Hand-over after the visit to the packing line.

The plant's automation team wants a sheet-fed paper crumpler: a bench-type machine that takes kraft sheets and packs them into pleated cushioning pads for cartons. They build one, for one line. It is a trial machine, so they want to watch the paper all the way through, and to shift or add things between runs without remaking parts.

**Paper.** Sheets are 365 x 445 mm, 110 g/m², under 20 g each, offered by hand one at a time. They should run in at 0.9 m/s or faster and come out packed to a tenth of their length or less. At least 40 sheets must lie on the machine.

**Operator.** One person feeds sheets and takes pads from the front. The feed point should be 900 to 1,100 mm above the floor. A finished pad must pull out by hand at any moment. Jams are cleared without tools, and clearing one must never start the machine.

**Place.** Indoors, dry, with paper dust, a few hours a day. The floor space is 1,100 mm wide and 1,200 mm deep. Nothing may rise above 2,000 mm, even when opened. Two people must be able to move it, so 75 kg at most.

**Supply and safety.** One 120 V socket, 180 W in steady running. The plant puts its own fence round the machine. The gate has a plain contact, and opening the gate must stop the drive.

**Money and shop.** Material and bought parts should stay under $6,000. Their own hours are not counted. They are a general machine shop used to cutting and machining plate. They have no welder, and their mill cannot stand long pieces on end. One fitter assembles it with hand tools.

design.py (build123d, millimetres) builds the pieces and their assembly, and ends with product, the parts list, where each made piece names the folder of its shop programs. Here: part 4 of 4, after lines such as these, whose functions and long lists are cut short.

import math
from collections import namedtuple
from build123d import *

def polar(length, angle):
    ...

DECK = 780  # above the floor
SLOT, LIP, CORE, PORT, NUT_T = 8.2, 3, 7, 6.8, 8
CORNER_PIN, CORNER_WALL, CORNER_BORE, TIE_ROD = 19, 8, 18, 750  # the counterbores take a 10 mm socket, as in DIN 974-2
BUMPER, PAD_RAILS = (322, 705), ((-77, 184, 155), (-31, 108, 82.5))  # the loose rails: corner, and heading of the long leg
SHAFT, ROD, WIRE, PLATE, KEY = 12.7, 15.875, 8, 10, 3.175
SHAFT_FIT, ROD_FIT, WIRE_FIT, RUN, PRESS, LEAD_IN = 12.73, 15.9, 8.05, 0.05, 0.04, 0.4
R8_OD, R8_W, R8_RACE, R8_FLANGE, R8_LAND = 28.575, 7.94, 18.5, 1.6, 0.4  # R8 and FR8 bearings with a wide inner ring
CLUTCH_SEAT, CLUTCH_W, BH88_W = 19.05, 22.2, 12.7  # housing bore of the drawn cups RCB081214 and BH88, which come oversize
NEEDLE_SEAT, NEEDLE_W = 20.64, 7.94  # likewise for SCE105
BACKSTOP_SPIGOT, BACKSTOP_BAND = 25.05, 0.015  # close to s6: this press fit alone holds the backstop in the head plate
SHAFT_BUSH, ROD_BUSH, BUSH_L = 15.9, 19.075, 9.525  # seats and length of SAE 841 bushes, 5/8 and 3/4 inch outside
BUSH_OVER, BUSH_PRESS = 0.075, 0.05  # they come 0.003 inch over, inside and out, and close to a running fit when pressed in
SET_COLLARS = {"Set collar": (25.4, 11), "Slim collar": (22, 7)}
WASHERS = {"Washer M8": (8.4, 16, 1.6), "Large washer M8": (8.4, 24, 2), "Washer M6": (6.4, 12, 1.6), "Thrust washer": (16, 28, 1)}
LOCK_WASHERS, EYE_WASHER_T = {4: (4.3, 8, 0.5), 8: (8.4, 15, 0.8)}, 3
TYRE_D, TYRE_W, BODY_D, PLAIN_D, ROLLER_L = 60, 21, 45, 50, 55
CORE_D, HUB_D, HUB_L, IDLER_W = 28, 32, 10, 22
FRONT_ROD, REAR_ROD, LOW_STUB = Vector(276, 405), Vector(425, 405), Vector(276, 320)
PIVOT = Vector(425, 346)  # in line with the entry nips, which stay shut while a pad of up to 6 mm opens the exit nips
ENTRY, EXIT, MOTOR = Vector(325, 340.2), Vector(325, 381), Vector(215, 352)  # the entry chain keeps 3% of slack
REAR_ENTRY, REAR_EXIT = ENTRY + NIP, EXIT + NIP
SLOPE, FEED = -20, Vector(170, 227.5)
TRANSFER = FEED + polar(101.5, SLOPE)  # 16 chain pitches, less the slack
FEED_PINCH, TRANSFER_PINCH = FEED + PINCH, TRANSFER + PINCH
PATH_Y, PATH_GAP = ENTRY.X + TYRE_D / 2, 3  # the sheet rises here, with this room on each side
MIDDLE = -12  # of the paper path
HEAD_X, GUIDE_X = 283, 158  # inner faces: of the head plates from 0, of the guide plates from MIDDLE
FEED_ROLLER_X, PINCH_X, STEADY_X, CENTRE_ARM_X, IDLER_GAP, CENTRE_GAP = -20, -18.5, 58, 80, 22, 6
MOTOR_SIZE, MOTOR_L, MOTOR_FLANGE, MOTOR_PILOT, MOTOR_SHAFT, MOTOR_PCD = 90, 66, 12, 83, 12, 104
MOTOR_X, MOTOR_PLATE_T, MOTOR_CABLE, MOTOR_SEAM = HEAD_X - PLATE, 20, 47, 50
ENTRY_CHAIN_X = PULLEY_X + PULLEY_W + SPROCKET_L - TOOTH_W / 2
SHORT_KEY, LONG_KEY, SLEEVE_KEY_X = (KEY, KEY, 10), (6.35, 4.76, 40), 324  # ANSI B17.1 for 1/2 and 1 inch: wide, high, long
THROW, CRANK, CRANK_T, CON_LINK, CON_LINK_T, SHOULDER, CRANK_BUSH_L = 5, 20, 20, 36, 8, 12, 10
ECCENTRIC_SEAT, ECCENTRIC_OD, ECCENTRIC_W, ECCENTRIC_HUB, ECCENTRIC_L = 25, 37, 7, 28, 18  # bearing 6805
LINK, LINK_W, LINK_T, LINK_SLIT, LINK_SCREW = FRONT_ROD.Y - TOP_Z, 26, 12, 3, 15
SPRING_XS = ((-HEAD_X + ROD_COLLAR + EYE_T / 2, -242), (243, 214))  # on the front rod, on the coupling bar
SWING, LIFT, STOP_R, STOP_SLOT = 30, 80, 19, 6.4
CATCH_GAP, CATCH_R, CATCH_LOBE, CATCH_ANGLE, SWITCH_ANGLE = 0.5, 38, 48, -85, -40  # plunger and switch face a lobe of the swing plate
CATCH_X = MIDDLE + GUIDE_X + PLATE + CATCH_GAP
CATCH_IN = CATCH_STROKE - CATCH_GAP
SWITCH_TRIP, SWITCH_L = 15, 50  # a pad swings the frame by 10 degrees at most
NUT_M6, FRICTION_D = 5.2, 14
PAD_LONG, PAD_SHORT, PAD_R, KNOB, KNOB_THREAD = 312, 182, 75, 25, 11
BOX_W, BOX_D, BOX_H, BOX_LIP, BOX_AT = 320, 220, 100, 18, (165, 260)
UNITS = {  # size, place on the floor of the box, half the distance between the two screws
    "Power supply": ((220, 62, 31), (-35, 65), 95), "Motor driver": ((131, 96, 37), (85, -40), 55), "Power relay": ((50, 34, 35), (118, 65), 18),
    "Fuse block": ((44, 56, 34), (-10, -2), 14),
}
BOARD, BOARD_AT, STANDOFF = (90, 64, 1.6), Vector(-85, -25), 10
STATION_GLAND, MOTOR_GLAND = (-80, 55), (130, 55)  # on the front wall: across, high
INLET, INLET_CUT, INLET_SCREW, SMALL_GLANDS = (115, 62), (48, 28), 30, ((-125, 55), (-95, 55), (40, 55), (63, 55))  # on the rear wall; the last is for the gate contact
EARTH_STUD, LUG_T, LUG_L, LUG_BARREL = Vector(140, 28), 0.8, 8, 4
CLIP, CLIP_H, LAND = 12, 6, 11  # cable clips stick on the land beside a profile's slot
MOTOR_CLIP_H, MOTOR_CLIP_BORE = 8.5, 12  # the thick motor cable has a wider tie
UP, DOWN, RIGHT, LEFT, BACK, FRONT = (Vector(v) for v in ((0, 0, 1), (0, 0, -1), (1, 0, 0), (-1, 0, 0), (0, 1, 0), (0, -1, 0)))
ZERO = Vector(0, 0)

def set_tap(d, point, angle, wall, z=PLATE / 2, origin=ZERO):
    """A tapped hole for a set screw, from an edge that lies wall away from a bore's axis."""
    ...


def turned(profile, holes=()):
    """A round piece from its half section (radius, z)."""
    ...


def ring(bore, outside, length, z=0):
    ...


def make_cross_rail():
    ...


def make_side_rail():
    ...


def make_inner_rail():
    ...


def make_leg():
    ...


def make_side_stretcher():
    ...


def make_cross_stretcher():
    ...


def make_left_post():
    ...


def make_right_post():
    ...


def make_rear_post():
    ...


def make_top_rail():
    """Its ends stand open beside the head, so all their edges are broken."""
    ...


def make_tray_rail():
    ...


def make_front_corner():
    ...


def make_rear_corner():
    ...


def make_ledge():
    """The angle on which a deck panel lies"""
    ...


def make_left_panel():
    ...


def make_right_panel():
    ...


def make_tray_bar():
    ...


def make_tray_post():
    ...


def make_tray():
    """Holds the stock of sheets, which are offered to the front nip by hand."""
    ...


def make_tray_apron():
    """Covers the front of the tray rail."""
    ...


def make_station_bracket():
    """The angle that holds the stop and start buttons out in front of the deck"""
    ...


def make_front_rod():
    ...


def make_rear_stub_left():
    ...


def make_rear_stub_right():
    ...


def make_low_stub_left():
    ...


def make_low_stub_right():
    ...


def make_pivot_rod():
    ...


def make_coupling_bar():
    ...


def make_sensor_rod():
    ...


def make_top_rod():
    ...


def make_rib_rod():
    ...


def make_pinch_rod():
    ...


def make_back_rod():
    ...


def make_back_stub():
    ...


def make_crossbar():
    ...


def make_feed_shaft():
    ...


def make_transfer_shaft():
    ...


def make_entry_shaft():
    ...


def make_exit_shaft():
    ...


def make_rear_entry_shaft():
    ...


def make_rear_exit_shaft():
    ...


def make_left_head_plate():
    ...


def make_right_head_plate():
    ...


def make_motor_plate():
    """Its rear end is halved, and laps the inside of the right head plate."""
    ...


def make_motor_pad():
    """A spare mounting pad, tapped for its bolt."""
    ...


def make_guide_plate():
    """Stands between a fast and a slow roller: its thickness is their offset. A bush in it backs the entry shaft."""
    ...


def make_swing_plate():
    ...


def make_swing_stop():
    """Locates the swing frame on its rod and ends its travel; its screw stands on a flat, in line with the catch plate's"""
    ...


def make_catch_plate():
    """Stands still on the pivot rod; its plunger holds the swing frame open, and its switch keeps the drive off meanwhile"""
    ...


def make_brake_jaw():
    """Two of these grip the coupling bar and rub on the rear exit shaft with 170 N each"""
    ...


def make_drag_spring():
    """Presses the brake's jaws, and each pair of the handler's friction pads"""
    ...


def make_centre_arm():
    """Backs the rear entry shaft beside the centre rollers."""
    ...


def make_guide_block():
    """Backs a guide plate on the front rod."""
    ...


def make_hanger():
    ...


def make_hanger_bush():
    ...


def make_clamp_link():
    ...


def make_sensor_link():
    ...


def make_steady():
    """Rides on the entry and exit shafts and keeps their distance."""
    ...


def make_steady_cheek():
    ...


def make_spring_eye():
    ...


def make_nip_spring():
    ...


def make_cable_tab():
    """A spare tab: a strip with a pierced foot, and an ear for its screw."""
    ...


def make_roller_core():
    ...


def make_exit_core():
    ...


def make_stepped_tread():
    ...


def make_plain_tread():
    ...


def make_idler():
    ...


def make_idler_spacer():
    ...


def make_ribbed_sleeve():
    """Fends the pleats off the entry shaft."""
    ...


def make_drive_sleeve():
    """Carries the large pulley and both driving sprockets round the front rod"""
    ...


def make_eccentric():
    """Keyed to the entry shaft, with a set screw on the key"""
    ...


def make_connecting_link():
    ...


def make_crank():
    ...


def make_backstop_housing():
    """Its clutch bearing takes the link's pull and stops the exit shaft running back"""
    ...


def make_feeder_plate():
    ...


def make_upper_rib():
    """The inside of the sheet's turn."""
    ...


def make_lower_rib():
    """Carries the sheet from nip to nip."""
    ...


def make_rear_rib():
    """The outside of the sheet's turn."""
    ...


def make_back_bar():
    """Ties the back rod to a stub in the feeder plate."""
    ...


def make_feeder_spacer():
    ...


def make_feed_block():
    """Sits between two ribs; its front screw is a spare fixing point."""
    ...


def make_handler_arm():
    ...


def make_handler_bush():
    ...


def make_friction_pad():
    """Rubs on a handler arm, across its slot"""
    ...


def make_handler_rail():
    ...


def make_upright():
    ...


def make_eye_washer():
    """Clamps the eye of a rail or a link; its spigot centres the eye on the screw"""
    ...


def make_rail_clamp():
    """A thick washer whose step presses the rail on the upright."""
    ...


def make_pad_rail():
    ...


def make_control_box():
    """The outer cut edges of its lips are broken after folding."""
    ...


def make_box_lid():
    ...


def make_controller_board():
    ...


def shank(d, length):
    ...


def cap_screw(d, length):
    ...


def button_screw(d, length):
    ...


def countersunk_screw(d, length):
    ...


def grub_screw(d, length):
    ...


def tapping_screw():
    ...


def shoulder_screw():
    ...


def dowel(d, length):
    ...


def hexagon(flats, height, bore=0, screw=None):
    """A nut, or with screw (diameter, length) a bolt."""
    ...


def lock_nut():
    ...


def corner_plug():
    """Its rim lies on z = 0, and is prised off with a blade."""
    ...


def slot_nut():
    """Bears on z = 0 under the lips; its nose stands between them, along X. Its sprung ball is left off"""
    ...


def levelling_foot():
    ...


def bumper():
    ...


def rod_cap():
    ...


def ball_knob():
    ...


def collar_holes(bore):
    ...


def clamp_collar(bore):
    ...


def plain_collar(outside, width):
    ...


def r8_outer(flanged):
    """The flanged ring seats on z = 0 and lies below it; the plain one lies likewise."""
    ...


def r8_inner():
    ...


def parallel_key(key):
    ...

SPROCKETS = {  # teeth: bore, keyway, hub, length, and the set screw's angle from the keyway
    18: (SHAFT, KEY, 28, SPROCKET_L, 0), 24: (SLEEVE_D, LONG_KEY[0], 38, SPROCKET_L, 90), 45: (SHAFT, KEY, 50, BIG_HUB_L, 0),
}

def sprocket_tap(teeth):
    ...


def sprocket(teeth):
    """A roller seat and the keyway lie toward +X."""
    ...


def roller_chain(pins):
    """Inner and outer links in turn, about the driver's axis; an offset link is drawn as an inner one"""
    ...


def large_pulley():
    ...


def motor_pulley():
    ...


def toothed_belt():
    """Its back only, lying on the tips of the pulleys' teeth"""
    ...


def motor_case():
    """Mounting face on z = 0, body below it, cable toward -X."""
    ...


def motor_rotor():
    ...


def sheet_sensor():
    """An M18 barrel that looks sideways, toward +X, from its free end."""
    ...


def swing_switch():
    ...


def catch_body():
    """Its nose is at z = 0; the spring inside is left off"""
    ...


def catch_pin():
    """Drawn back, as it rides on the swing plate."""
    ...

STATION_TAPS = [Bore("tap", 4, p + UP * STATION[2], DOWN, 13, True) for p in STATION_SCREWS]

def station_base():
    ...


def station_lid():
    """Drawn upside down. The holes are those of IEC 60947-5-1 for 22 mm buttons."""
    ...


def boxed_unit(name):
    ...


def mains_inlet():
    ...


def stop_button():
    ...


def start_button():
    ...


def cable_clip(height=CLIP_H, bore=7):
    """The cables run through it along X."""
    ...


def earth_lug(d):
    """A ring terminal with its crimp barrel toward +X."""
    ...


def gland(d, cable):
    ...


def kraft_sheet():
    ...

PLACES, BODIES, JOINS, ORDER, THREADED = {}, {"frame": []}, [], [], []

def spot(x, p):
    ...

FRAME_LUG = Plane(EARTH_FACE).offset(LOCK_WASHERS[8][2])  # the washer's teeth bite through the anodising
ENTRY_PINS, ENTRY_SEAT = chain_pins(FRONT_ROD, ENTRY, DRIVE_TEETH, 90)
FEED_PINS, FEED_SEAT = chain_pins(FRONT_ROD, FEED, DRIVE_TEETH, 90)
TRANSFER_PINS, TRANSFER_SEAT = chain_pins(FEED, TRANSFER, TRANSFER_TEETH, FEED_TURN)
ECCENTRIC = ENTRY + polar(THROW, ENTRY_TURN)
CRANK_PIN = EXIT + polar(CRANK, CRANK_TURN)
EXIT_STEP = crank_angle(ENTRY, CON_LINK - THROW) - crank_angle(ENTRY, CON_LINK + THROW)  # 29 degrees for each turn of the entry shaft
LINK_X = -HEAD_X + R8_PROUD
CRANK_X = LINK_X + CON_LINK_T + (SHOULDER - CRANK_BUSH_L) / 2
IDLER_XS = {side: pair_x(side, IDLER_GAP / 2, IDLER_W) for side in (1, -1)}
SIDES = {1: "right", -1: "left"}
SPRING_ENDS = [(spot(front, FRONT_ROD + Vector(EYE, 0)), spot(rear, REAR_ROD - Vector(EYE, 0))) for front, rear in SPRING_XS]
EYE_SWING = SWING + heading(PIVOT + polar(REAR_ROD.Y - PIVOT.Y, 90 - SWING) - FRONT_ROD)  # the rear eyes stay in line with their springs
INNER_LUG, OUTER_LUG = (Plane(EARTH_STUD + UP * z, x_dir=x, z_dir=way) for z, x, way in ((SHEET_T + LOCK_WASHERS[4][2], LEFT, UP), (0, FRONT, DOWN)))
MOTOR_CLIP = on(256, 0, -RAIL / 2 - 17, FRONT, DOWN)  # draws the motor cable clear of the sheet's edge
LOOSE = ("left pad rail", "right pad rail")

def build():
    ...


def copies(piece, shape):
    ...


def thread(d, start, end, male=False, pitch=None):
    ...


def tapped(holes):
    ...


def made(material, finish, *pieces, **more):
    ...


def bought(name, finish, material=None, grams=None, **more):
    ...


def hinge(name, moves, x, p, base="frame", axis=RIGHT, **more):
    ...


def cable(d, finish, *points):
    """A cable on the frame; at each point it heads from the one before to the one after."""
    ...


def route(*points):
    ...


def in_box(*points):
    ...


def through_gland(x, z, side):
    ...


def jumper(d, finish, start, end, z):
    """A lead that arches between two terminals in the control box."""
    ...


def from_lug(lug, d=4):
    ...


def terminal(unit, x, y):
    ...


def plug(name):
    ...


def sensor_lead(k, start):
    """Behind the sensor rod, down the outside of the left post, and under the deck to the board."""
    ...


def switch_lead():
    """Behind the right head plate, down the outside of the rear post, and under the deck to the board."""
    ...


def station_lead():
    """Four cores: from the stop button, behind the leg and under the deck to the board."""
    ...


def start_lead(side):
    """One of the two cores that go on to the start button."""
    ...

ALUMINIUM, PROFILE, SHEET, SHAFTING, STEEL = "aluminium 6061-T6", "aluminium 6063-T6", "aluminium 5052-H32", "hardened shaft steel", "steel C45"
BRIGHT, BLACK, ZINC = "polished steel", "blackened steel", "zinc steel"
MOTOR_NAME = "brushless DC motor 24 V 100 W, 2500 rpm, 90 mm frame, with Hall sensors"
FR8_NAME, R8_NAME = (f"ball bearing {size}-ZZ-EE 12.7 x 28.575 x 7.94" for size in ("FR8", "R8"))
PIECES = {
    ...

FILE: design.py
    "Frame earth lug": bought("crimp ring terminal DIN 46234, M8, 2.5 square mm", ZINC, "copper"),
    **{f"Lock washer M{d}": bought(f"toothed lock washer DIN 6798 A{bore}", ZINC, "steel") for d, (bore, _, _) in LOCK_WASHERS.items()},
    "Cable clip": bought("self-adhesive cable tie mount 12 x 12 with its tie", "#e6e6de plastic", "PA6"),
    "Motor cable clip": bought("self-adhesive cable tie mount 12 x 12 with a tie for a 10 mm cable", "#e6e6de plastic", "PA6"),
    "Washer M8": bought("ISO7089 M8", ZINC),
    "Large washer M8": bought("large washer 8.4 x 24 x 2", ZINC, "steel"),
    "Washer M6": bought("ISO7089 M6", ZINC),
    "Thrust washer": bought("bronze thrust washer 16 x 28 x 1", "bronze", "sintered bronze"),
    "Shoulder screw": bought("shoulder screw 6 x 12, M5, with locking patch", BLACK, "steel", threads=[thread(5, DOWN * SHOULDER, DOWN * 20, True)]),
    "Slot nut": bought("T-slot nut with sprung ball, slot 8, M8", ZINC, "steel", threads=[thread(8, ZERO, DOWN * NUT_T)]),
    "Levelling foot": bought("levelling foot 48 mm, M8 stud", "black plastic", "steel", 50, threads=[thread(8, ZERO, UP * 18, True)]),
    "Bumper": bought("self-adhesive rubber bumper 28 x 18", "black rubber", "rubber"),
    "Rod cap": bought("push-on cap for 5/8 inch rod", "#d8d8cc plastic", "silicone rubber"),
    "Ball knob": bought("ball knob DIN 319, 25 mm, M8", "black plastic", "bakelite", threads=[thread(8, DOWN * KNOB_THREAD, UP)]),
    **{
        piece: bought(f"one-piece clamp collar, {bore} mm bore, {look}", finish, "steel", threads=tapped(collar_holes(bore)))
        for piece, bore, look, finish in (
            ("Shaft collar", SHAFT, "bright", BRIGHT), ("Rod collar", ROD, "bright", BRIGHT),
            ("Black shaft collar", SHAFT, "black oxide", BLACK), ("Black rod collar", ROD, "black oxide", BLACK),
        )
    },
    **{
        piece: bought(f"set screw collar 12.7 x {d} x {w}", finish, "steel", threads=tapped(set_tap(4, ZERO, 0, d / 2, w / 2)))
        for (piece, (d, w)), finish in zip(SET_COLLARS.items(), (BLACK, BRIGHT))
    },
    "Key": bought("parallel key 3.175 x 3.175 x 10", BRIGHT, "steel"),
    "Long key": bought("parallel key 6.35 x 4.76 x 40", BRIGHT, "steel"),
    **{f"{kind} bearing {race}": bought(name, BRIGHT, "bearing steel 100Cr6") for kind, name in (("Flanged", FR8_NAME), ("Pinch", R8_NAME)) for race in ("outer", "inner")},
    **{f"Eccentric bearing {race}": bought("BEARING 6805", BRIGHT) for race in ("outer", "inner")},
    "Clutch bearing": bought("one-way clutch and needle bearing RCB081214", BRIGHT, "steel", 16),
    "Roller needle bearing": bought("needle bearing BH88", BRIGHT, "steel", 11),
    "Sleeve needle bearing": bought("needle bearing SCE105", BRIGHT, "steel", 6),
    "Shaft bush": bought("oil-filled bronze bush SAE 841, 1/2 x 5/8 x 3/8 inch", "bronze", "sintered bronze"),
    "Rod bush": bought("oil-filled bronze bush SAE 841, 5/8 x 3/4 x 3/8 inch", "bronze", "sintered bronze"),
    "Crank bush": bought("oil-filled bronze bush 6 x 8 x 10", "bronze", "sintered bronze"),
    **{
        f"Sprocket {teeth}T": bought(f"sprocket 25B{teeth}, finish-bored to {bore} with a {width} keyway", BLACK, "steel", threads=tapped(sprocket_tap(teeth)))
        for teeth, (bore, width, *_) in SPROCKETS.items()
    },
    **{
        f"{name} chain": bought(f"roller chain ANSI 25, {len(pins)} links with clip link" + " and offset link" * (len(pins) % 2), BLACK, "steel", round(0.85 * len(pins)))
        for name, pins in (("Entry", ENTRY_PINS), ("Feed", FEED_PINS), ("Transfer", TRANSFER_PINS))
    },
    "Large pulley": bought("toothed pulley HTD 5M, 64 teeth, finish-bored to 25.4 with a 6.35 keyway", "aluminium", ALUMINIUM),
    "Motor pulley": bought("toothed pulley HTD 5M, 16 teeth, bore 12", "aluminium", ALUMINIUM, threads=tapped(set_tap(5, ZERO, 0, 12, -5))),
    "Toothed belt": bought("toothed belt HTD 380-5M-20", "black rubber", "rubber CR"),
    "Motor case": bought(MOTOR_NAME, "#232b3a paint", "aluminium A380", 1050),
    "Motor rotor": bought(MOTOR_NAME, BRIGHT, "steel", 350),
    "Sheet sensor": bought("photoelectric sensor M18 x 38, radial optics, 24 V NPN, background suppression adjustable from 30 to 300 mm", "grey plastic", "PBT-GF30", 20),
    "Swing switch": bought("inductive proximity switch M12x1 x 50, flush, 4 mm, 24 V PNP NO, 200 mA", BRIGHT, "brass C360", 25, threads=[thread(12, ZERO, UP * (SWITCH_L - 10), True)]),
    **{
        piece: bought(name, finish, material, grams, threads=[thread(4, (x, 0, 0), (x, 0, 8)) for x in (-UNITS[piece][2], UNITS[piece][2])])
        for piece, name, finish, material, grams in (
            ("Power supply", "enclosed power supply, mains to 24 V 14.6 A 350 W", "aluminium", SHEET, 680),
            ("Motor driver", "brushless motor driver 24 V, 6 A rated, 10 A peak, with overload alarm output", "aluminium", SHEET, 300),
            ("Fuse block", "two-way blade fuse block with negative bus, fuses 10 A and 2 A", "black plastic", "PBT-GF30", 60),
            ("Power relay", "flange-mount two-pole power relay, 24 V coil with diode, 30 A", "black plastic", "PBT-GF30", 90),
        )
    },
    "Mains inlet": bought("IEC 60320 C14 inlet with 4 A fuse and two-pole switch", "black plastic", "PA6", 45),
    "Station base": bought("base of a two-place push-button enclosure 110 x 72", "light grey plastic", "PC", threads=tapped(STATION_TAPS)),
    "Station lid": bought("lid of a two-place push-button enclosure 110 x 72", "#e8c21a plastic", "PC"),
    "Stop button": bought("emergency stop button 22 mm, latching, one NC contact", "#c0281e plastic", "PA6", 45, threads=[thread(22, ZERO, DOWN * 12, True, 1)]),
    "Start button": bought("flush push button 22 mm, one NO contact", "#2e8b3c plastic", "PA6", 30, threads=[thread(22, ZERO, DOWN * 12, True, 1)]),
    "Button nut": bought("ring nut M22x1", "black plastic", "PA6", threads=[thread(22, ZERO, UP * 5, pitch=1)]),
    "Kraft sheet": bought("kraft paper sheet, 110 g a square metre", "#c4b286 paint", "card", 18, prop=True),
    **made("FR4", "green plastic", "Controller board"),
}

if __name__ == "__main__":
    build()
    assembly = Compound(children=[
        *copies("Cross rail", make_cross_rail()),  # Cross rail
        *copies("Side rail", make_side_rail()),  # Side rail
        *copies("Inner rail", make_inner_rail()),  # Inner rail
        *copies("Leg", make_leg()),  # Leg
        *copies("Side stretcher", make_side_stretcher()),  # Side stretcher
        *copies("Cross stretcher", make_cross_stretcher()),  # Cross stretcher
        *copies("Left post", make_left_post()),  # Left post
        *copies("Right post", make_right_post()),  # Right post
        *copies("Rear post", make_rear_post()),  # Rear post
        *copies("Top rail", make_top_rail()),  # Top rail
        *copies("Tray rail", make_tray_rail()),  # Tray rail
        *copies("Ledge", make_ledge()),  # Ledge
        *copies("Station bracket", make_station_bracket()),  # Station bracket
        *copies("Front rod", make_front_rod()),  # Front rod
        *copies("Rear stub left", make_rear_stub_left()),  # Rear stub left
        *copies("Rear stub right", make_rear_stub_right()),  # Rear stub right
        *copies("Low stub left", make_low_stub_left()),  # Low stub left
        *copies("Low stub right", make_low_stub_right()),  # Low stub right
        *copies("Pivot rod", make_pivot_rod()),  # Pivot rod
        *copies("Coupling bar", make_coupling_bar()),  # Coupling bar
        *copies("Sensor rod", make_sensor_rod()),  # Sensor rod
        *copies("Top rod", make_top_rod()),  # Top rod
        *copies("Rib rod", make_rib_rod()),  # Rib rod
        *copies("Pinch rod", make_pinch_rod()),  # Pinch rod
        *copies("Back rod", make_back_rod()),  # Back rod
        *copies("Back stub", make_back_stub()),  # Back stub
        *copies("Crossbar", make_crossbar()),  # Crossbar
        *copies("Feed shaft", make_feed_shaft()),  # Feed shaft
        *copies("Transfer shaft", make_transfer_shaft()),  # Transfer shaft
        *copies("Entry shaft", make_entry_shaft()),  # Entry shaft
        *copies("Exit shaft", make_exit_shaft()),  # Exit shaft
        *copies("Rear entry shaft", make_rear_entry_shaft()),  # Rear entry shaft
        *copies("Rear exit shaft", make_rear_exit_shaft()),  # Rear exit shaft
        *copies("Front corner", make_front_corner()),  # Front corner
        *copies("Rear corner", make_rear_corner()),  # Rear corner
        *copies("Tray bar", make_tray_bar()),  # Tray bar
        *copies("Tray post", make_tray_post()),  # Tray post
        *copies("Left head plate", make_left_head_plate()),  # Left head plate
        *copies("Right head plate", make_right_head_plate()),  # Right head plate
        *copies("Motor plate", make_motor_plate()),  # Motor plate
        *copies("Motor pad", make_motor_pad()),  # Motor pad
        *copies("Guide plate", make_guide_plate()),  # Guide plate
        *copies("Swing plate", make_swing_plate()),  # Swing plate
        *copies("Swing stop", make_swing_stop()),  # Swing stop
        *copies("Catch plate", make_catch_plate()),  # Catch plate
        *copies("Centre arm", make_centre_arm()),  # Centre arm
        *copies("Guide block", make_guide_block()),  # Guide block
        *copies("Hanger", make_hanger()),  # Hanger
        *copies("Steady", make_steady()),  # Steady
        *copies("Steady cheek", make_steady_cheek()),  # Steady cheek
        *copies("Roller core", make_roller_core()),  # Roller core
        *copies("Exit core", make_exit_core()),  # Exit core
        *copies("Connecting link", make_connecting_link()),  # Connecting link
        *copies("Feeder plate", make_feeder_plate()),  # Feeder plate
        *copies("Feeder spacer", make_feeder_spacer()),  # Feeder spacer
        *copies("Back bar", make_back_bar()),  # Back bar
        *copies("Feed block", make_feed_block()),  # Feed block
        *copies("Handler arm", make_handler_arm()),  # Handler arm
        *copies("Upright", make_upright()),  # Upright
        *copies("Rail clamp", make_rail_clamp()),  # Rail clamp
        *copies("Clamp link", make_clamp_link()),  # Clamp link
        *copies("Sensor link", make_sensor_link()),  # Sensor link
        *copies("Cable tab", make_cable_tab()),  # Cable tab
        *copies("Control box", make_control_box()),  # Control box
        *copies("Box lid", make_box_lid()),  # Box lid

        *copies("Tray", make_tray()),  # Tray
        *copies("Tray apron", make_tray_apron()),  # Tray apron
        *copies("Left panel", make_left_panel()),  # Left panel
        *copies("Right panel", make_right_panel()),  # Right panel
        *copies("Upper rib", make_upper_rib()),  # Upper rib
        *copies("Lower rib", make_lower_rib()),  # Lower rib
        *copies("Rear rib", make_rear_rib()),  # Rear rib
        *copies("Stepped tread", make_stepped_tread()),  # Stepped tread
        *copies("Plain tread", make_plain_tread()),  # Plain tread
        *copies("Brake jaw", make_brake_jaw()),  # Brake jaw
        *copies("Friction pad", make_friction_pad()),  # Friction pad
        *copies("Idler", make_idler()),  # Idler
        *copies("Ribbed sleeve", make_ribbed_sleeve()),  # Ribbed sleeve
        *copies("Hanger bush", make_hanger_bush()),  # Hanger bush
        *copies("Handler bush", make_handler_bush()),  # Handler bush
        *copies("Drive sleeve", make_drive_sleeve()),  # Drive sleeve
        *copies("Eccentric", make_eccentric()),  # Eccentric
        *copies("Backstop housing", make_backstop_housing()),  # Backstop housing
        *copies("Eye washer", make_eye_washer()),  # Eye washer
        *copies("Crank", make_crank()),  # Crank
        *copies("Idler spacer", make_idler_spacer()),  # Idler spacer
        *copies("Spring eye", make_spring_eye()),  # Spring eye
        *copies("Nip spring", make_nip_spring()),  # Nip spring
        *copies("Drag spring", make_drag_spring()),  # Drag spring
        *copies("Handler rail", make_handler_rail()),  # Handler rail
        *copies("Pad rail", make_pad_rail()),  # Pad rail
        *copies("Cap screw M3x10", cap_screw(3, 10)),  # Cap screw M3x10
        *copies("Cap screw M4x10", cap_screw(4, 10)),  # Cap screw M4x10
        *copies("Cap screw M5x25", cap_screw(5, 25)),  # Cap screw M5x25
        *copies("Cap screw M6x20", cap_screw(6, 20)),  # Cap screw M6x20
        *copies("Cap screw M6x30", cap_screw(6, 30)),  # Cap screw M6x30
        *copies("Cap screw M8x25", cap_screw(8, 25)),  # Cap screw M8x25
        *copies("Button screw M4x8", button_screw(4, 8)),  # Button screw M4x8
        *copies("Button screw M4x12", button_screw(4, 12)),  # Button screw M4x12
        *copies("Button screw M4x30", button_screw(4, 30)),  # Button screw M4x30
        *copies("Button screw M6x20", button_screw(6, 20)),  # Button screw M6x20
        *copies("Button screw M6x50", button_screw(6, 50)),  # Button screw M6x50
        *copies("Button screw M8x12", button_screw(8, 12)),  # Button screw M8x12
        *copies("Button screw M8x20", button_screw(8, 20)),  # Button screw M8x20
        *copies("Button screw M8x22", button_screw(8, 22)),  # Button screw M8x22
        *copies("Button screw M8x25", button_screw(8, 25)),  # Button screw M8x25
        *copies("Button screw M8x35", button_screw(8, 35)),  # Button screw M8x35
        *copies("Button screw M8x55", button_screw(8, 55)),  # Button screw M8x55
        *copies("Button screw M8x65", button_screw(8, 65)),  # Button screw M8x65
        *copies("Black screw M8x12", button_screw(8, 12)),  # Black screw M8x12
        *copies("Set screw M4x4", grub_screw(4, 4)),  # Set screw M4x4
        *copies("Set screw M4x8", grub_screw(4, 8)),  # Set screw M4x8
        *copies("Set screw M5x6", grub_screw(5, 6)),  # Set screw M5x6
        *copies("Countersunk screw M5x30", countersunk_screw(5, 30)),  # Countersunk screw M5x30
        *copies("Hex bolt M8x16", hexagon(13, 5.3, screw=(8, 16))),  # Hex bolt M8x16
        *copies("Hex bolt M8x30", hexagon(13, 5.3, screw=(8, 30))),  # Hex bolt M8x30
        *copies("Dowel 6x16", dowel(6, 16)),  # Dowel 6x16
        *copies("Dowel 6x20", dowel(6, 20)),  # Dowel 6x20
        *copies("Dowel 6x28", dowel(6, 28)),  # Dowel 6x28
        *copies("Dowel 8x20", dowel(8, 20)),  # Dowel 8x20
        *copies("Nut M3", hexagon(5.5, 2.4, 3)),  # Nut M3
        *copies("Nut M4", hexagon(7, 3.2, 4)),  # Nut M4
        *copies("Nut M6", hexagon(10, NUT_M6, 6)),  # Nut M6
        *copies("Lock nut M6", lock_nut()),  # Lock nut M6
        *copies("Thin nut M10", hexagon(16, 5, 10)),  # Thin nut M10
        *copies("Thin nut M12", hexagon(18, 6, 12)),  # Thin nut M12
        *copies("Tie rod", turned(shank(6, TIE_ROD) + [(3, 0), (0, 0)])),  # Tie rod
        *copies("Corner plug", corner_plug()),  # Corner plug
        *copies("Catch body", catch_body()),  # Catch body
        *copies("Catch pin", catch_pin()),  # Catch pin
        *copies("Gland M12", gland(12, 5)),  # Gland M12
        *copies("Gland M16", gland(16, 10.2)),  # Gland M16
        *copies("Gland nut M12", hexagon(17, 5, 12)),  # Gland nut M12
        *copies("Gland nut M16", hexagon(22, 5, 16)),  # Gland nut M16
        *copies("Tapping screw 3.5x13", tapping_screw()),  # Tapping screw 3.5x13
        *copies("Standoff", ring(3, 4.2, STANDOFF)),  # Standoff
        *copies("Washer M8", ring(*WASHERS["Washer M8"])),  # Washer M8
        *copies("Large washer M8", ring(*WASHERS["Large washer M8"])),  # Large washer M8
        *copies("Washer M6", ring(*WASHERS["Washer M6"])),  # Washer M6
        *copies("Thrust washer", ring(*WASHERS["Thrust washer"])),  # Thrust washer
        *copies("Shoulder screw", shoulder_screw()),  # Shoulder screw
        *copies("Slot nut", slot_nut()),  # Slot nut
        *copies("Levelling foot", levelling_foot()),  # Levelling foot
        *copies("Bumper", bumper()),  # Bumper
        *copies("Rod cap", rod_cap()),  # Rod cap
        *copies("Ball knob", ball_knob()),  # Ball knob
        *copies("Shaft collar", clamp_collar(SHAFT)),  # Shaft collar
        *copies("Rod collar", clamp_collar(ROD)),  # Rod collar
        *copies("Black shaft collar", clamp_collar(SHAFT)),  # Black shaft collar
        *copies("Black rod collar", clamp_collar(ROD)),  # Black rod collar
        *copies("Set collar", plain_collar(*SET_COLLARS["Set collar"])),  # Set collar
        *copies("Slim collar", plain_collar(*SET_COLLARS["Slim collar"])),  # Slim collar
        *copies("Key", parallel_key(SHORT_KEY)),  # Key
        *copies("Long key", parallel_key(LONG_KEY)),  # Long key
        *copies("Flanged bearing outer", r8_outer(True)),  # Flanged bearing outer
        *copies("Flanged bearing inner", r8_inner()),  # Flanged bearing inner
        *copies("Pinch bearing outer", r8_outer(False)),  # Pinch bearing outer
        *copies("Pinch bearing inner", r8_inner()),  # Pinch bearing inner
        *copies("Eccentric bearing outer", ring(28.9, ECCENTRIC_OD, ECCENTRIC_W)),  # Eccentric bearing outer
        *copies("Eccentric bearing inner", ring(ECCENTRIC_SEAT, 28.8, ECCENTRIC_W)),  # Eccentric bearing inner
        *copies("Clutch bearing", ring(SHAFT_FIT, CLUTCH_SEAT + PRESS, CLUTCH_W)),  # Clutch bearing
        *copies("Roller needle bearing", ring(SHAFT_FIT, CLUTCH_SEAT + PRESS, BH88_W)),  # Roller needle bearing
        *copies("Sleeve needle bearing", ring(ROD + RUN, NEEDLE_SEAT + PRESS, NEEDLE_W)),  # Sleeve needle bearing
        *copies("Shaft bush", ring(SHAFT + BUSH_OVER, SHAFT_BUSH + BUSH_PRESS, BUSH_L)),  # Shaft bush
        *copies("Rod bush", ring(ROD + BUSH_OVER, ROD_BUSH + BUSH_PRESS, BUSH_L)),  # Rod bush
        *copies("Crank bush", ring(6 + RUN, 8 + PRESS, CRANK_BUSH_L)),  # Crank bush
        *copies("Sprocket 18T", sprocket(18)),  # Sprocket 18T
        *copies("Sprocket 24T", sprocket(24)),  # Sprocket 24T
        *copies("Sprocket 45T", sprocket(45)),  # Sprocket 45T
        *copies("Entry chain", roller_chain(ENTRY_PINS)),  # Entry chain
        *copies("Feed chain", roller_chain(FEED_PINS)),  # Feed chain
        *copies("Transfer chain", roller_chain(TRANSFER_PINS)),  # Transfer chain
        *copies("Large pulley", large_pulley()),  # Large pulley
        *copies("Motor pulley", motor_pulley()),  # Motor pulley
        *copies("Toothed belt", toothed_belt()),  # Toothed belt
        *copies("Motor case", motor_case()),  # Motor case
        *copies("Motor rotor", motor_rotor()),  # Motor rotor
        *copies("Sheet sensor", sheet_sensor()),  # Sheet sensor
        *copies("Swing switch", swing_switch()),  # Swing switch
        *copies("Power supply", boxed_unit("Power supply")),  # Power supply
        *copies("Motor driver", boxed_unit("Motor driver")),  # Motor driver
        *copies("Power relay", boxed_unit("Power relay")),  # Power relay
        *copies("Fuse block", boxed_unit("Fuse block")),  # Fuse block
        *copies("Mains inlet", mains_inlet()),  # Mains inlet
        *copies("Station base", station_base()),  # Station base
        *copies("Station lid", station_lid()),  # Station lid
        *copies("Stop button", stop_button()),  # Stop button
        *copies("Earth stud", button_screw(4, 12)),  # Earth stud
        *copies("Earth lug", earth_lug(4)),  # Earth lug
        *copies("Frame earth lug", earth_lug(8)),  # Frame earth lug
        *copies("Lock washer M4", ring(*LOCK_WASHERS[4])),  # Lock washer M4
        *copies("Lock washer M8", ring(*LOCK_WASHERS[8])),  # Lock washer M8
        *copies("Cable clip", cable_clip()),  # Cable clip
        *copies("Motor cable clip", cable_clip(MOTOR_CLIP_H, MOTOR_CLIP_BORE)),  # Motor cable clip
        *copies("Start button", start_button()),  # Start button
        *copies("Button nut", hexagon(27, 5, 22)),  # Button nut
        *copies("Kraft sheet", kraft_sheet()),  # Kraft sheet
        *copies("Controller board", make_controller_board()),  # Controller board
    ])

    product = {
        "name": "Sheet-fed paper crumpler, bench prototype",
        "yearly": 1,
        "pieces": PIECES,
        "bodies": BODIES,
        "joins": JOINS,  # the front spring eyes are linked to their rod, on which they turn 3 degrees with the springs
        "joints": [
            hinge("motor", "motor rotor", MOTOR_X, MOTOR),
            hinge("countershaft", "countershaft", ENTRY_CHAIN_X, FRONT_ROD),
            hinge("pick-up", "feed shaft", MIDDLE, FEED),
            hinge("pick-up pinch", "feed pinch", PINCH_X + R8_W / 2, FEED_PINCH),
            hinge("transfer", "transfer shaft", MIDDLE, TRANSFER),
            hinge("transfer pinch", "transfer pinch", PINCH_X + R8_W / 2, TRANSFER_PINCH),
            hinge("entry", "entry shaft", MIDDLE, ENTRY),
            *[hinge(f"{name} idler", f"{name} idler", IDLER_XS[side] + IDLER_W / 2, ENTRY, "entry shaft") for side, name in SIDES.items()],
            hinge("steady", "steady", STEADY_X + PLATE / 2, ENTRY, "entry shaft"),
            hinge("eccentric", "link", LINK_X + CON_LINK_T / 2, ECCENTRIC, "entry shaft"),
            hinge("crank pin", "crank", CRANK_X + LINK_T / 2, CRANK_PIN, "link"),
            hinge("exit", "exit shaft", MIDDLE, EXIT),
            hinge("swing", "swing frame", MIDDLE, PIVOT, axis=LEFT, range=[0, SWING], holds_by=["Catch pin-1", "Swing plate-1"]),
            hinge("rear entry", "rear entry shaft", MIDDLE, REAR_ENTRY, "swing frame"),
            hinge("rear exit", "rear exit shaft", MIDDLE, REAR_EXIT, "swing frame", holds_by=["Brake jaw-1", "Rear exit shaft-1"]),
            hinge("handler", "handler", MIDDLE, REAR_ROD, "swing frame", LEFT, range=[0, LIFT], holds_by=["Friction pad-1", "Handler arm-1"]),
            {
                "name": "catch", "type": "slide", "on": "frame", "moves": "catch pin", "at": list(spot(CATCH_X, PIVOT + polar(CATCH_R, CATCH_ANGLE))), "axis": list(LEFT),
                "range": [-CATCH_GAP, CATCH_IN], "after": {"swing": SWING}, "holds_by": ["Catch pin-1", "Catch body-1"],
            },
            *[hinge(f"{SIDES[side]} spring eye", f"{SIDES[side]} spring eye", x, REAR_ROD, "swing frame") for side, (_, x) in zip((-1, 1), SPRING_XS)],
            *[
                {"name": body, "type": "slide", "on": "frame", "moves": body, "at": [x, y, DECK], "axis": list(UP), "range": [0, 60], "loose": True}
                for body, (x, y, _) in zip(LOOSE, PAD_RAILS)
            ],
        ],
        "stops": [
            {"joint": "swing", "at": SWING, "between": ["Dowel 6x20-4", "Swing stop-1"]},
            *[{"joint": "handler", "at": angle, "between": ["Handler arm-1", "Button screw M6x50-2"]} for angle in (0, LIFT)],
        ],
        "loops": [
            {"between": ["crank", "exit shaft"], "at": list(spot(CRANK_X + LINK_T / 2, EXIT)), "axis": list(RIGHT)},
            {"between": ["steady", "exit shaft"], "at": list(spot(STEADY_X + PLATE / 2, EXIT)), "axis": list(RIGHT)},
        ],
        "couples": [
            {"follows": "countershaft", "drive": "entry", "between": ["Sprocket 24T-1", "Sprocket 45T-1"], "belt": "Entry chain-1"},
            {"follows": "motor", "drive": "countershaft", "between": ["Motor pulley-1", "Large pulley-1"], "belt": "Toothed belt-1"},
            {"follows": "pick-up", "drive": "countershaft", "between": ["Sprocket 45T-2", "Sprocket 24T-2"], "belt": "Feed chain-1"},
            {"follows": "transfer", "drive": "pick-up", "between": ["Sprocket 18T-2", "Sprocket 18T-1"], "belt": "Transfer chain-1"},
            {"follows": "pick-up pinch", "drive": "pick-up", "between": ["Pinch bearing outer-1", "Stepped tread-5"], "friction": True},
            {"follows": "transfer pinch", "drive": "transfer", "between": ["Pinch bearing outer-2", "Stepped tread-6"], "friction": True},
            {"follows": "rear entry", "drive": "entry", "between": ["Plain tread-6", "Stepped tread-1"], "friction": True},
            {"follows": "rear exit", "drive": "exit", "between": ["Plain tread-1", "Stepped tread-2"], "friction": True},
        ],
        "springs": [
            {"copy": f"Nip spring-{k}", "from": ["frame", list(front)], "to": [f"{name} spring eye", list(rear)]}
            for k, name, (front, rear) in zip((1, 2), ("left", "right"), SPRING_ENDS)
        ],
        # The one motor gives 0.4 N m, 0.5 at most, at 2500 rpm; belt and chain reduce it 7.5 to 1 and lose 6%.
        # Sheets enter at 1.05 m/s and pack, one against the next, into a pad that the braked exit rollers let out at a twelfth of that.
        # Springs and weight close each exit nip with 40 to 120 N.
        "drives": [{"joint": "entry", "by": ["Motor case-1", "Motor rotor-1"], "rated": 2.8, "peak": 3.5, "speed": 2000, "brake": False}],
        "tools": [{"on": "Stepped tread-1", "at": list(spot(MIDDLE + GUIDE_X + PLATE + TYRE_W / 2, Vector(PATH_Y, ENTRY.Y))), "payload_kg": 0.02}],
        # Mains: inlet with switch and 4 A fuse, one cable of three cores to the supply; earth to the box's stud and on to the bolt in the right front leg.
        # 24 V, 14.6 A from the supply: two cores to the fuse block beside it, and nothing else.
        # Behind the 10 A fuse: the relay's first pole, then the motor driver (6 A, 10 A peak, with its own return).
        # Behind the 2 A fuse: two cores to the board (J1, 0.2 A), whose regulator gives 5 V, 20 mA to the microcontroller.
        # Relay coil, 0.1 A, three cores from J6: in series with the stop button (J8), the fence (J9), the swing switch (J4, three cores),
        # and the start button (J8), which the second pole bridges. After any break the drive stays off until start is pressed again.
        # Motor: three phases and Hall sensors in the thick cable from the driver, which takes run and speed from J5 and gives its alarm back.
        # Path sensor and tail sensor: three cores each to J2 and J3. The board drops the relay on an alarm, or if a sheet stays 5 s.
        # Plugs: J1 JST VH 2, J2 and J3 XH 3 with one pin-out, J4 Micro-Fit 3, J5 XH 4, J6 PH 3, J8 Micro-Fit 2 x 2, J9 XH 2.
        "cables": [
            cable(10, "black rubber", *[spot(MOTOR_X - MOTOR_CABLE, MOTOR - Vector(MOTOR_SIZE / 2 + out, 0)) for out in (3, 10)],
                  *route((236, 122, 322), (243, 108, 270), (247, 96, 205), (248, 60, 108), (249, 28, 52), (252, -6, 10)),
                  *[(MOTOR_CLIP * Pos(x, 0, MOTOR_CLIP_H)).position for x in (-CLIP, 0, CLIP)],
                  *route((272, -18, -95), (305, -20, -140), (332, 15, -180), (322, 62, -160), (298, 72, -100)),
                  *through_gland(*MOTOR_GLAND, -1), *in_box((MOTOR_GLAND[0], -60, MOTOR_GLAND[1] + 8), (MOTOR_GLAND[0], -25, MOTOR_GLAND[1]), terminal("Motor driver", 45, 28))),
            sensor_lead(0, [(-103, 221, 270), (-99, 230, 271), (-103, 239, 274), (-114, 241, 281), (-121, 238, 293)]),
            sensor_lead(1, [(-61, 289, 379), (-57, 280, 372), (-63, 269, 357), (-81, 260, 347), (-106, 241, 347)]),
            switch_lead(),
            station_lead(),
            *[start_lead(side) for side in (-1, 1)],
            cable(5, "black rubber", *in_box(*[(INLET[0], BOX_D / 2 - out, INLET[1]) for out in (24, 30)], (95, 62, 64), (68, 60, 52), terminal("Power supply", 100, -5))),
            cable(2.5, "#5aa02c plastic", *in_box(*[(INLET[0] + 15, BOX_D / 2 - out, INLET[1]) for out in (24, 30)], EARTH_STUD + Vector(-20, 10, 52), *from_lug(INNER_LUG)[::-1])),
            cable(2.5, "#5aa02c plastic", *in_box(*from_lug(OUTER_LUG)), *route((324, 60, -128), (320, 0, -125), (297, -6, -121)), *from_lug(FRAME_LUG, 8)[1::-1]),
            jumper(6, "black rubber", terminal("Power supply", 25, -22), terminal("Fuse block", 0, 20), 62),
            jumper(3, "#b02020 plastic", terminal("Fuse block", 12, 0), terminal("Power relay", -20, -12), 70),
            jumper(3, "#b02020 plastic", terminal("Power relay", -10, -12), terminal("Motor driver", 10, 30), 58),
            jumper(3, "#2040a0 plastic", terminal("Motor driver", -40, 10), terminal("Fuse block", 12, -20), 62),
            jumper(4, "black rubber", terminal("Fuse block", -12, 0), plug("J1"), 74),
            jumper(4, "black rubber", plug("J6"), terminal("Power relay", -6, -2), 90),
            jumper(4, "black rubber", plug("J5"), terminal("Motor driver", -55, -20), 66),
            cable(1.5, "#b02020 plastic", *in_box(*[Vector(plug("J9")) + Vector(x, 0, z) for x, z in ((0, 0), (0, 8), (-3, 18), (1.25, 23), (5.5, 18), (2.5, 8), (2.5, 0))])),
        ],
        "order": ORDER,
        "tolerances": {"Backstop housing": {"general": "ISO 2768-mK", "features": [{"at": [BACKSTOP_SPIGOT / 2, 0, PLATE / 2], "size": [-BACKSTOP_BAND, 0]}]}},
        "show": [
            *[{"move": {"entry": half * 180, "exit": (half + 1) // 2 * EXIT_STEP}, "seconds": 0.25, "steady": True} for half in range(1, 13)],
            {"move": {"swing": SWING, "left spring eye": EYE_SWING, "right spring eye": EYE_SWING}, "seconds": 0.7},
            {"move": {"catch": CATCH_IN}, "seconds": 0.2},
            {"move": {"handler": LIFT}, "seconds": 0.9},
            {"move": {"handler": 0}, "seconds": 0.8},
            {"move": {"catch": 0}, "seconds": 0.2},
            {"move": {"swing": 0, "left spring eye": 0, "right spring eye": 0}, "seconds": 0.7},
        ],
        "spec": {"grams": 57000, "volts": 120, "watts": 180},
    }
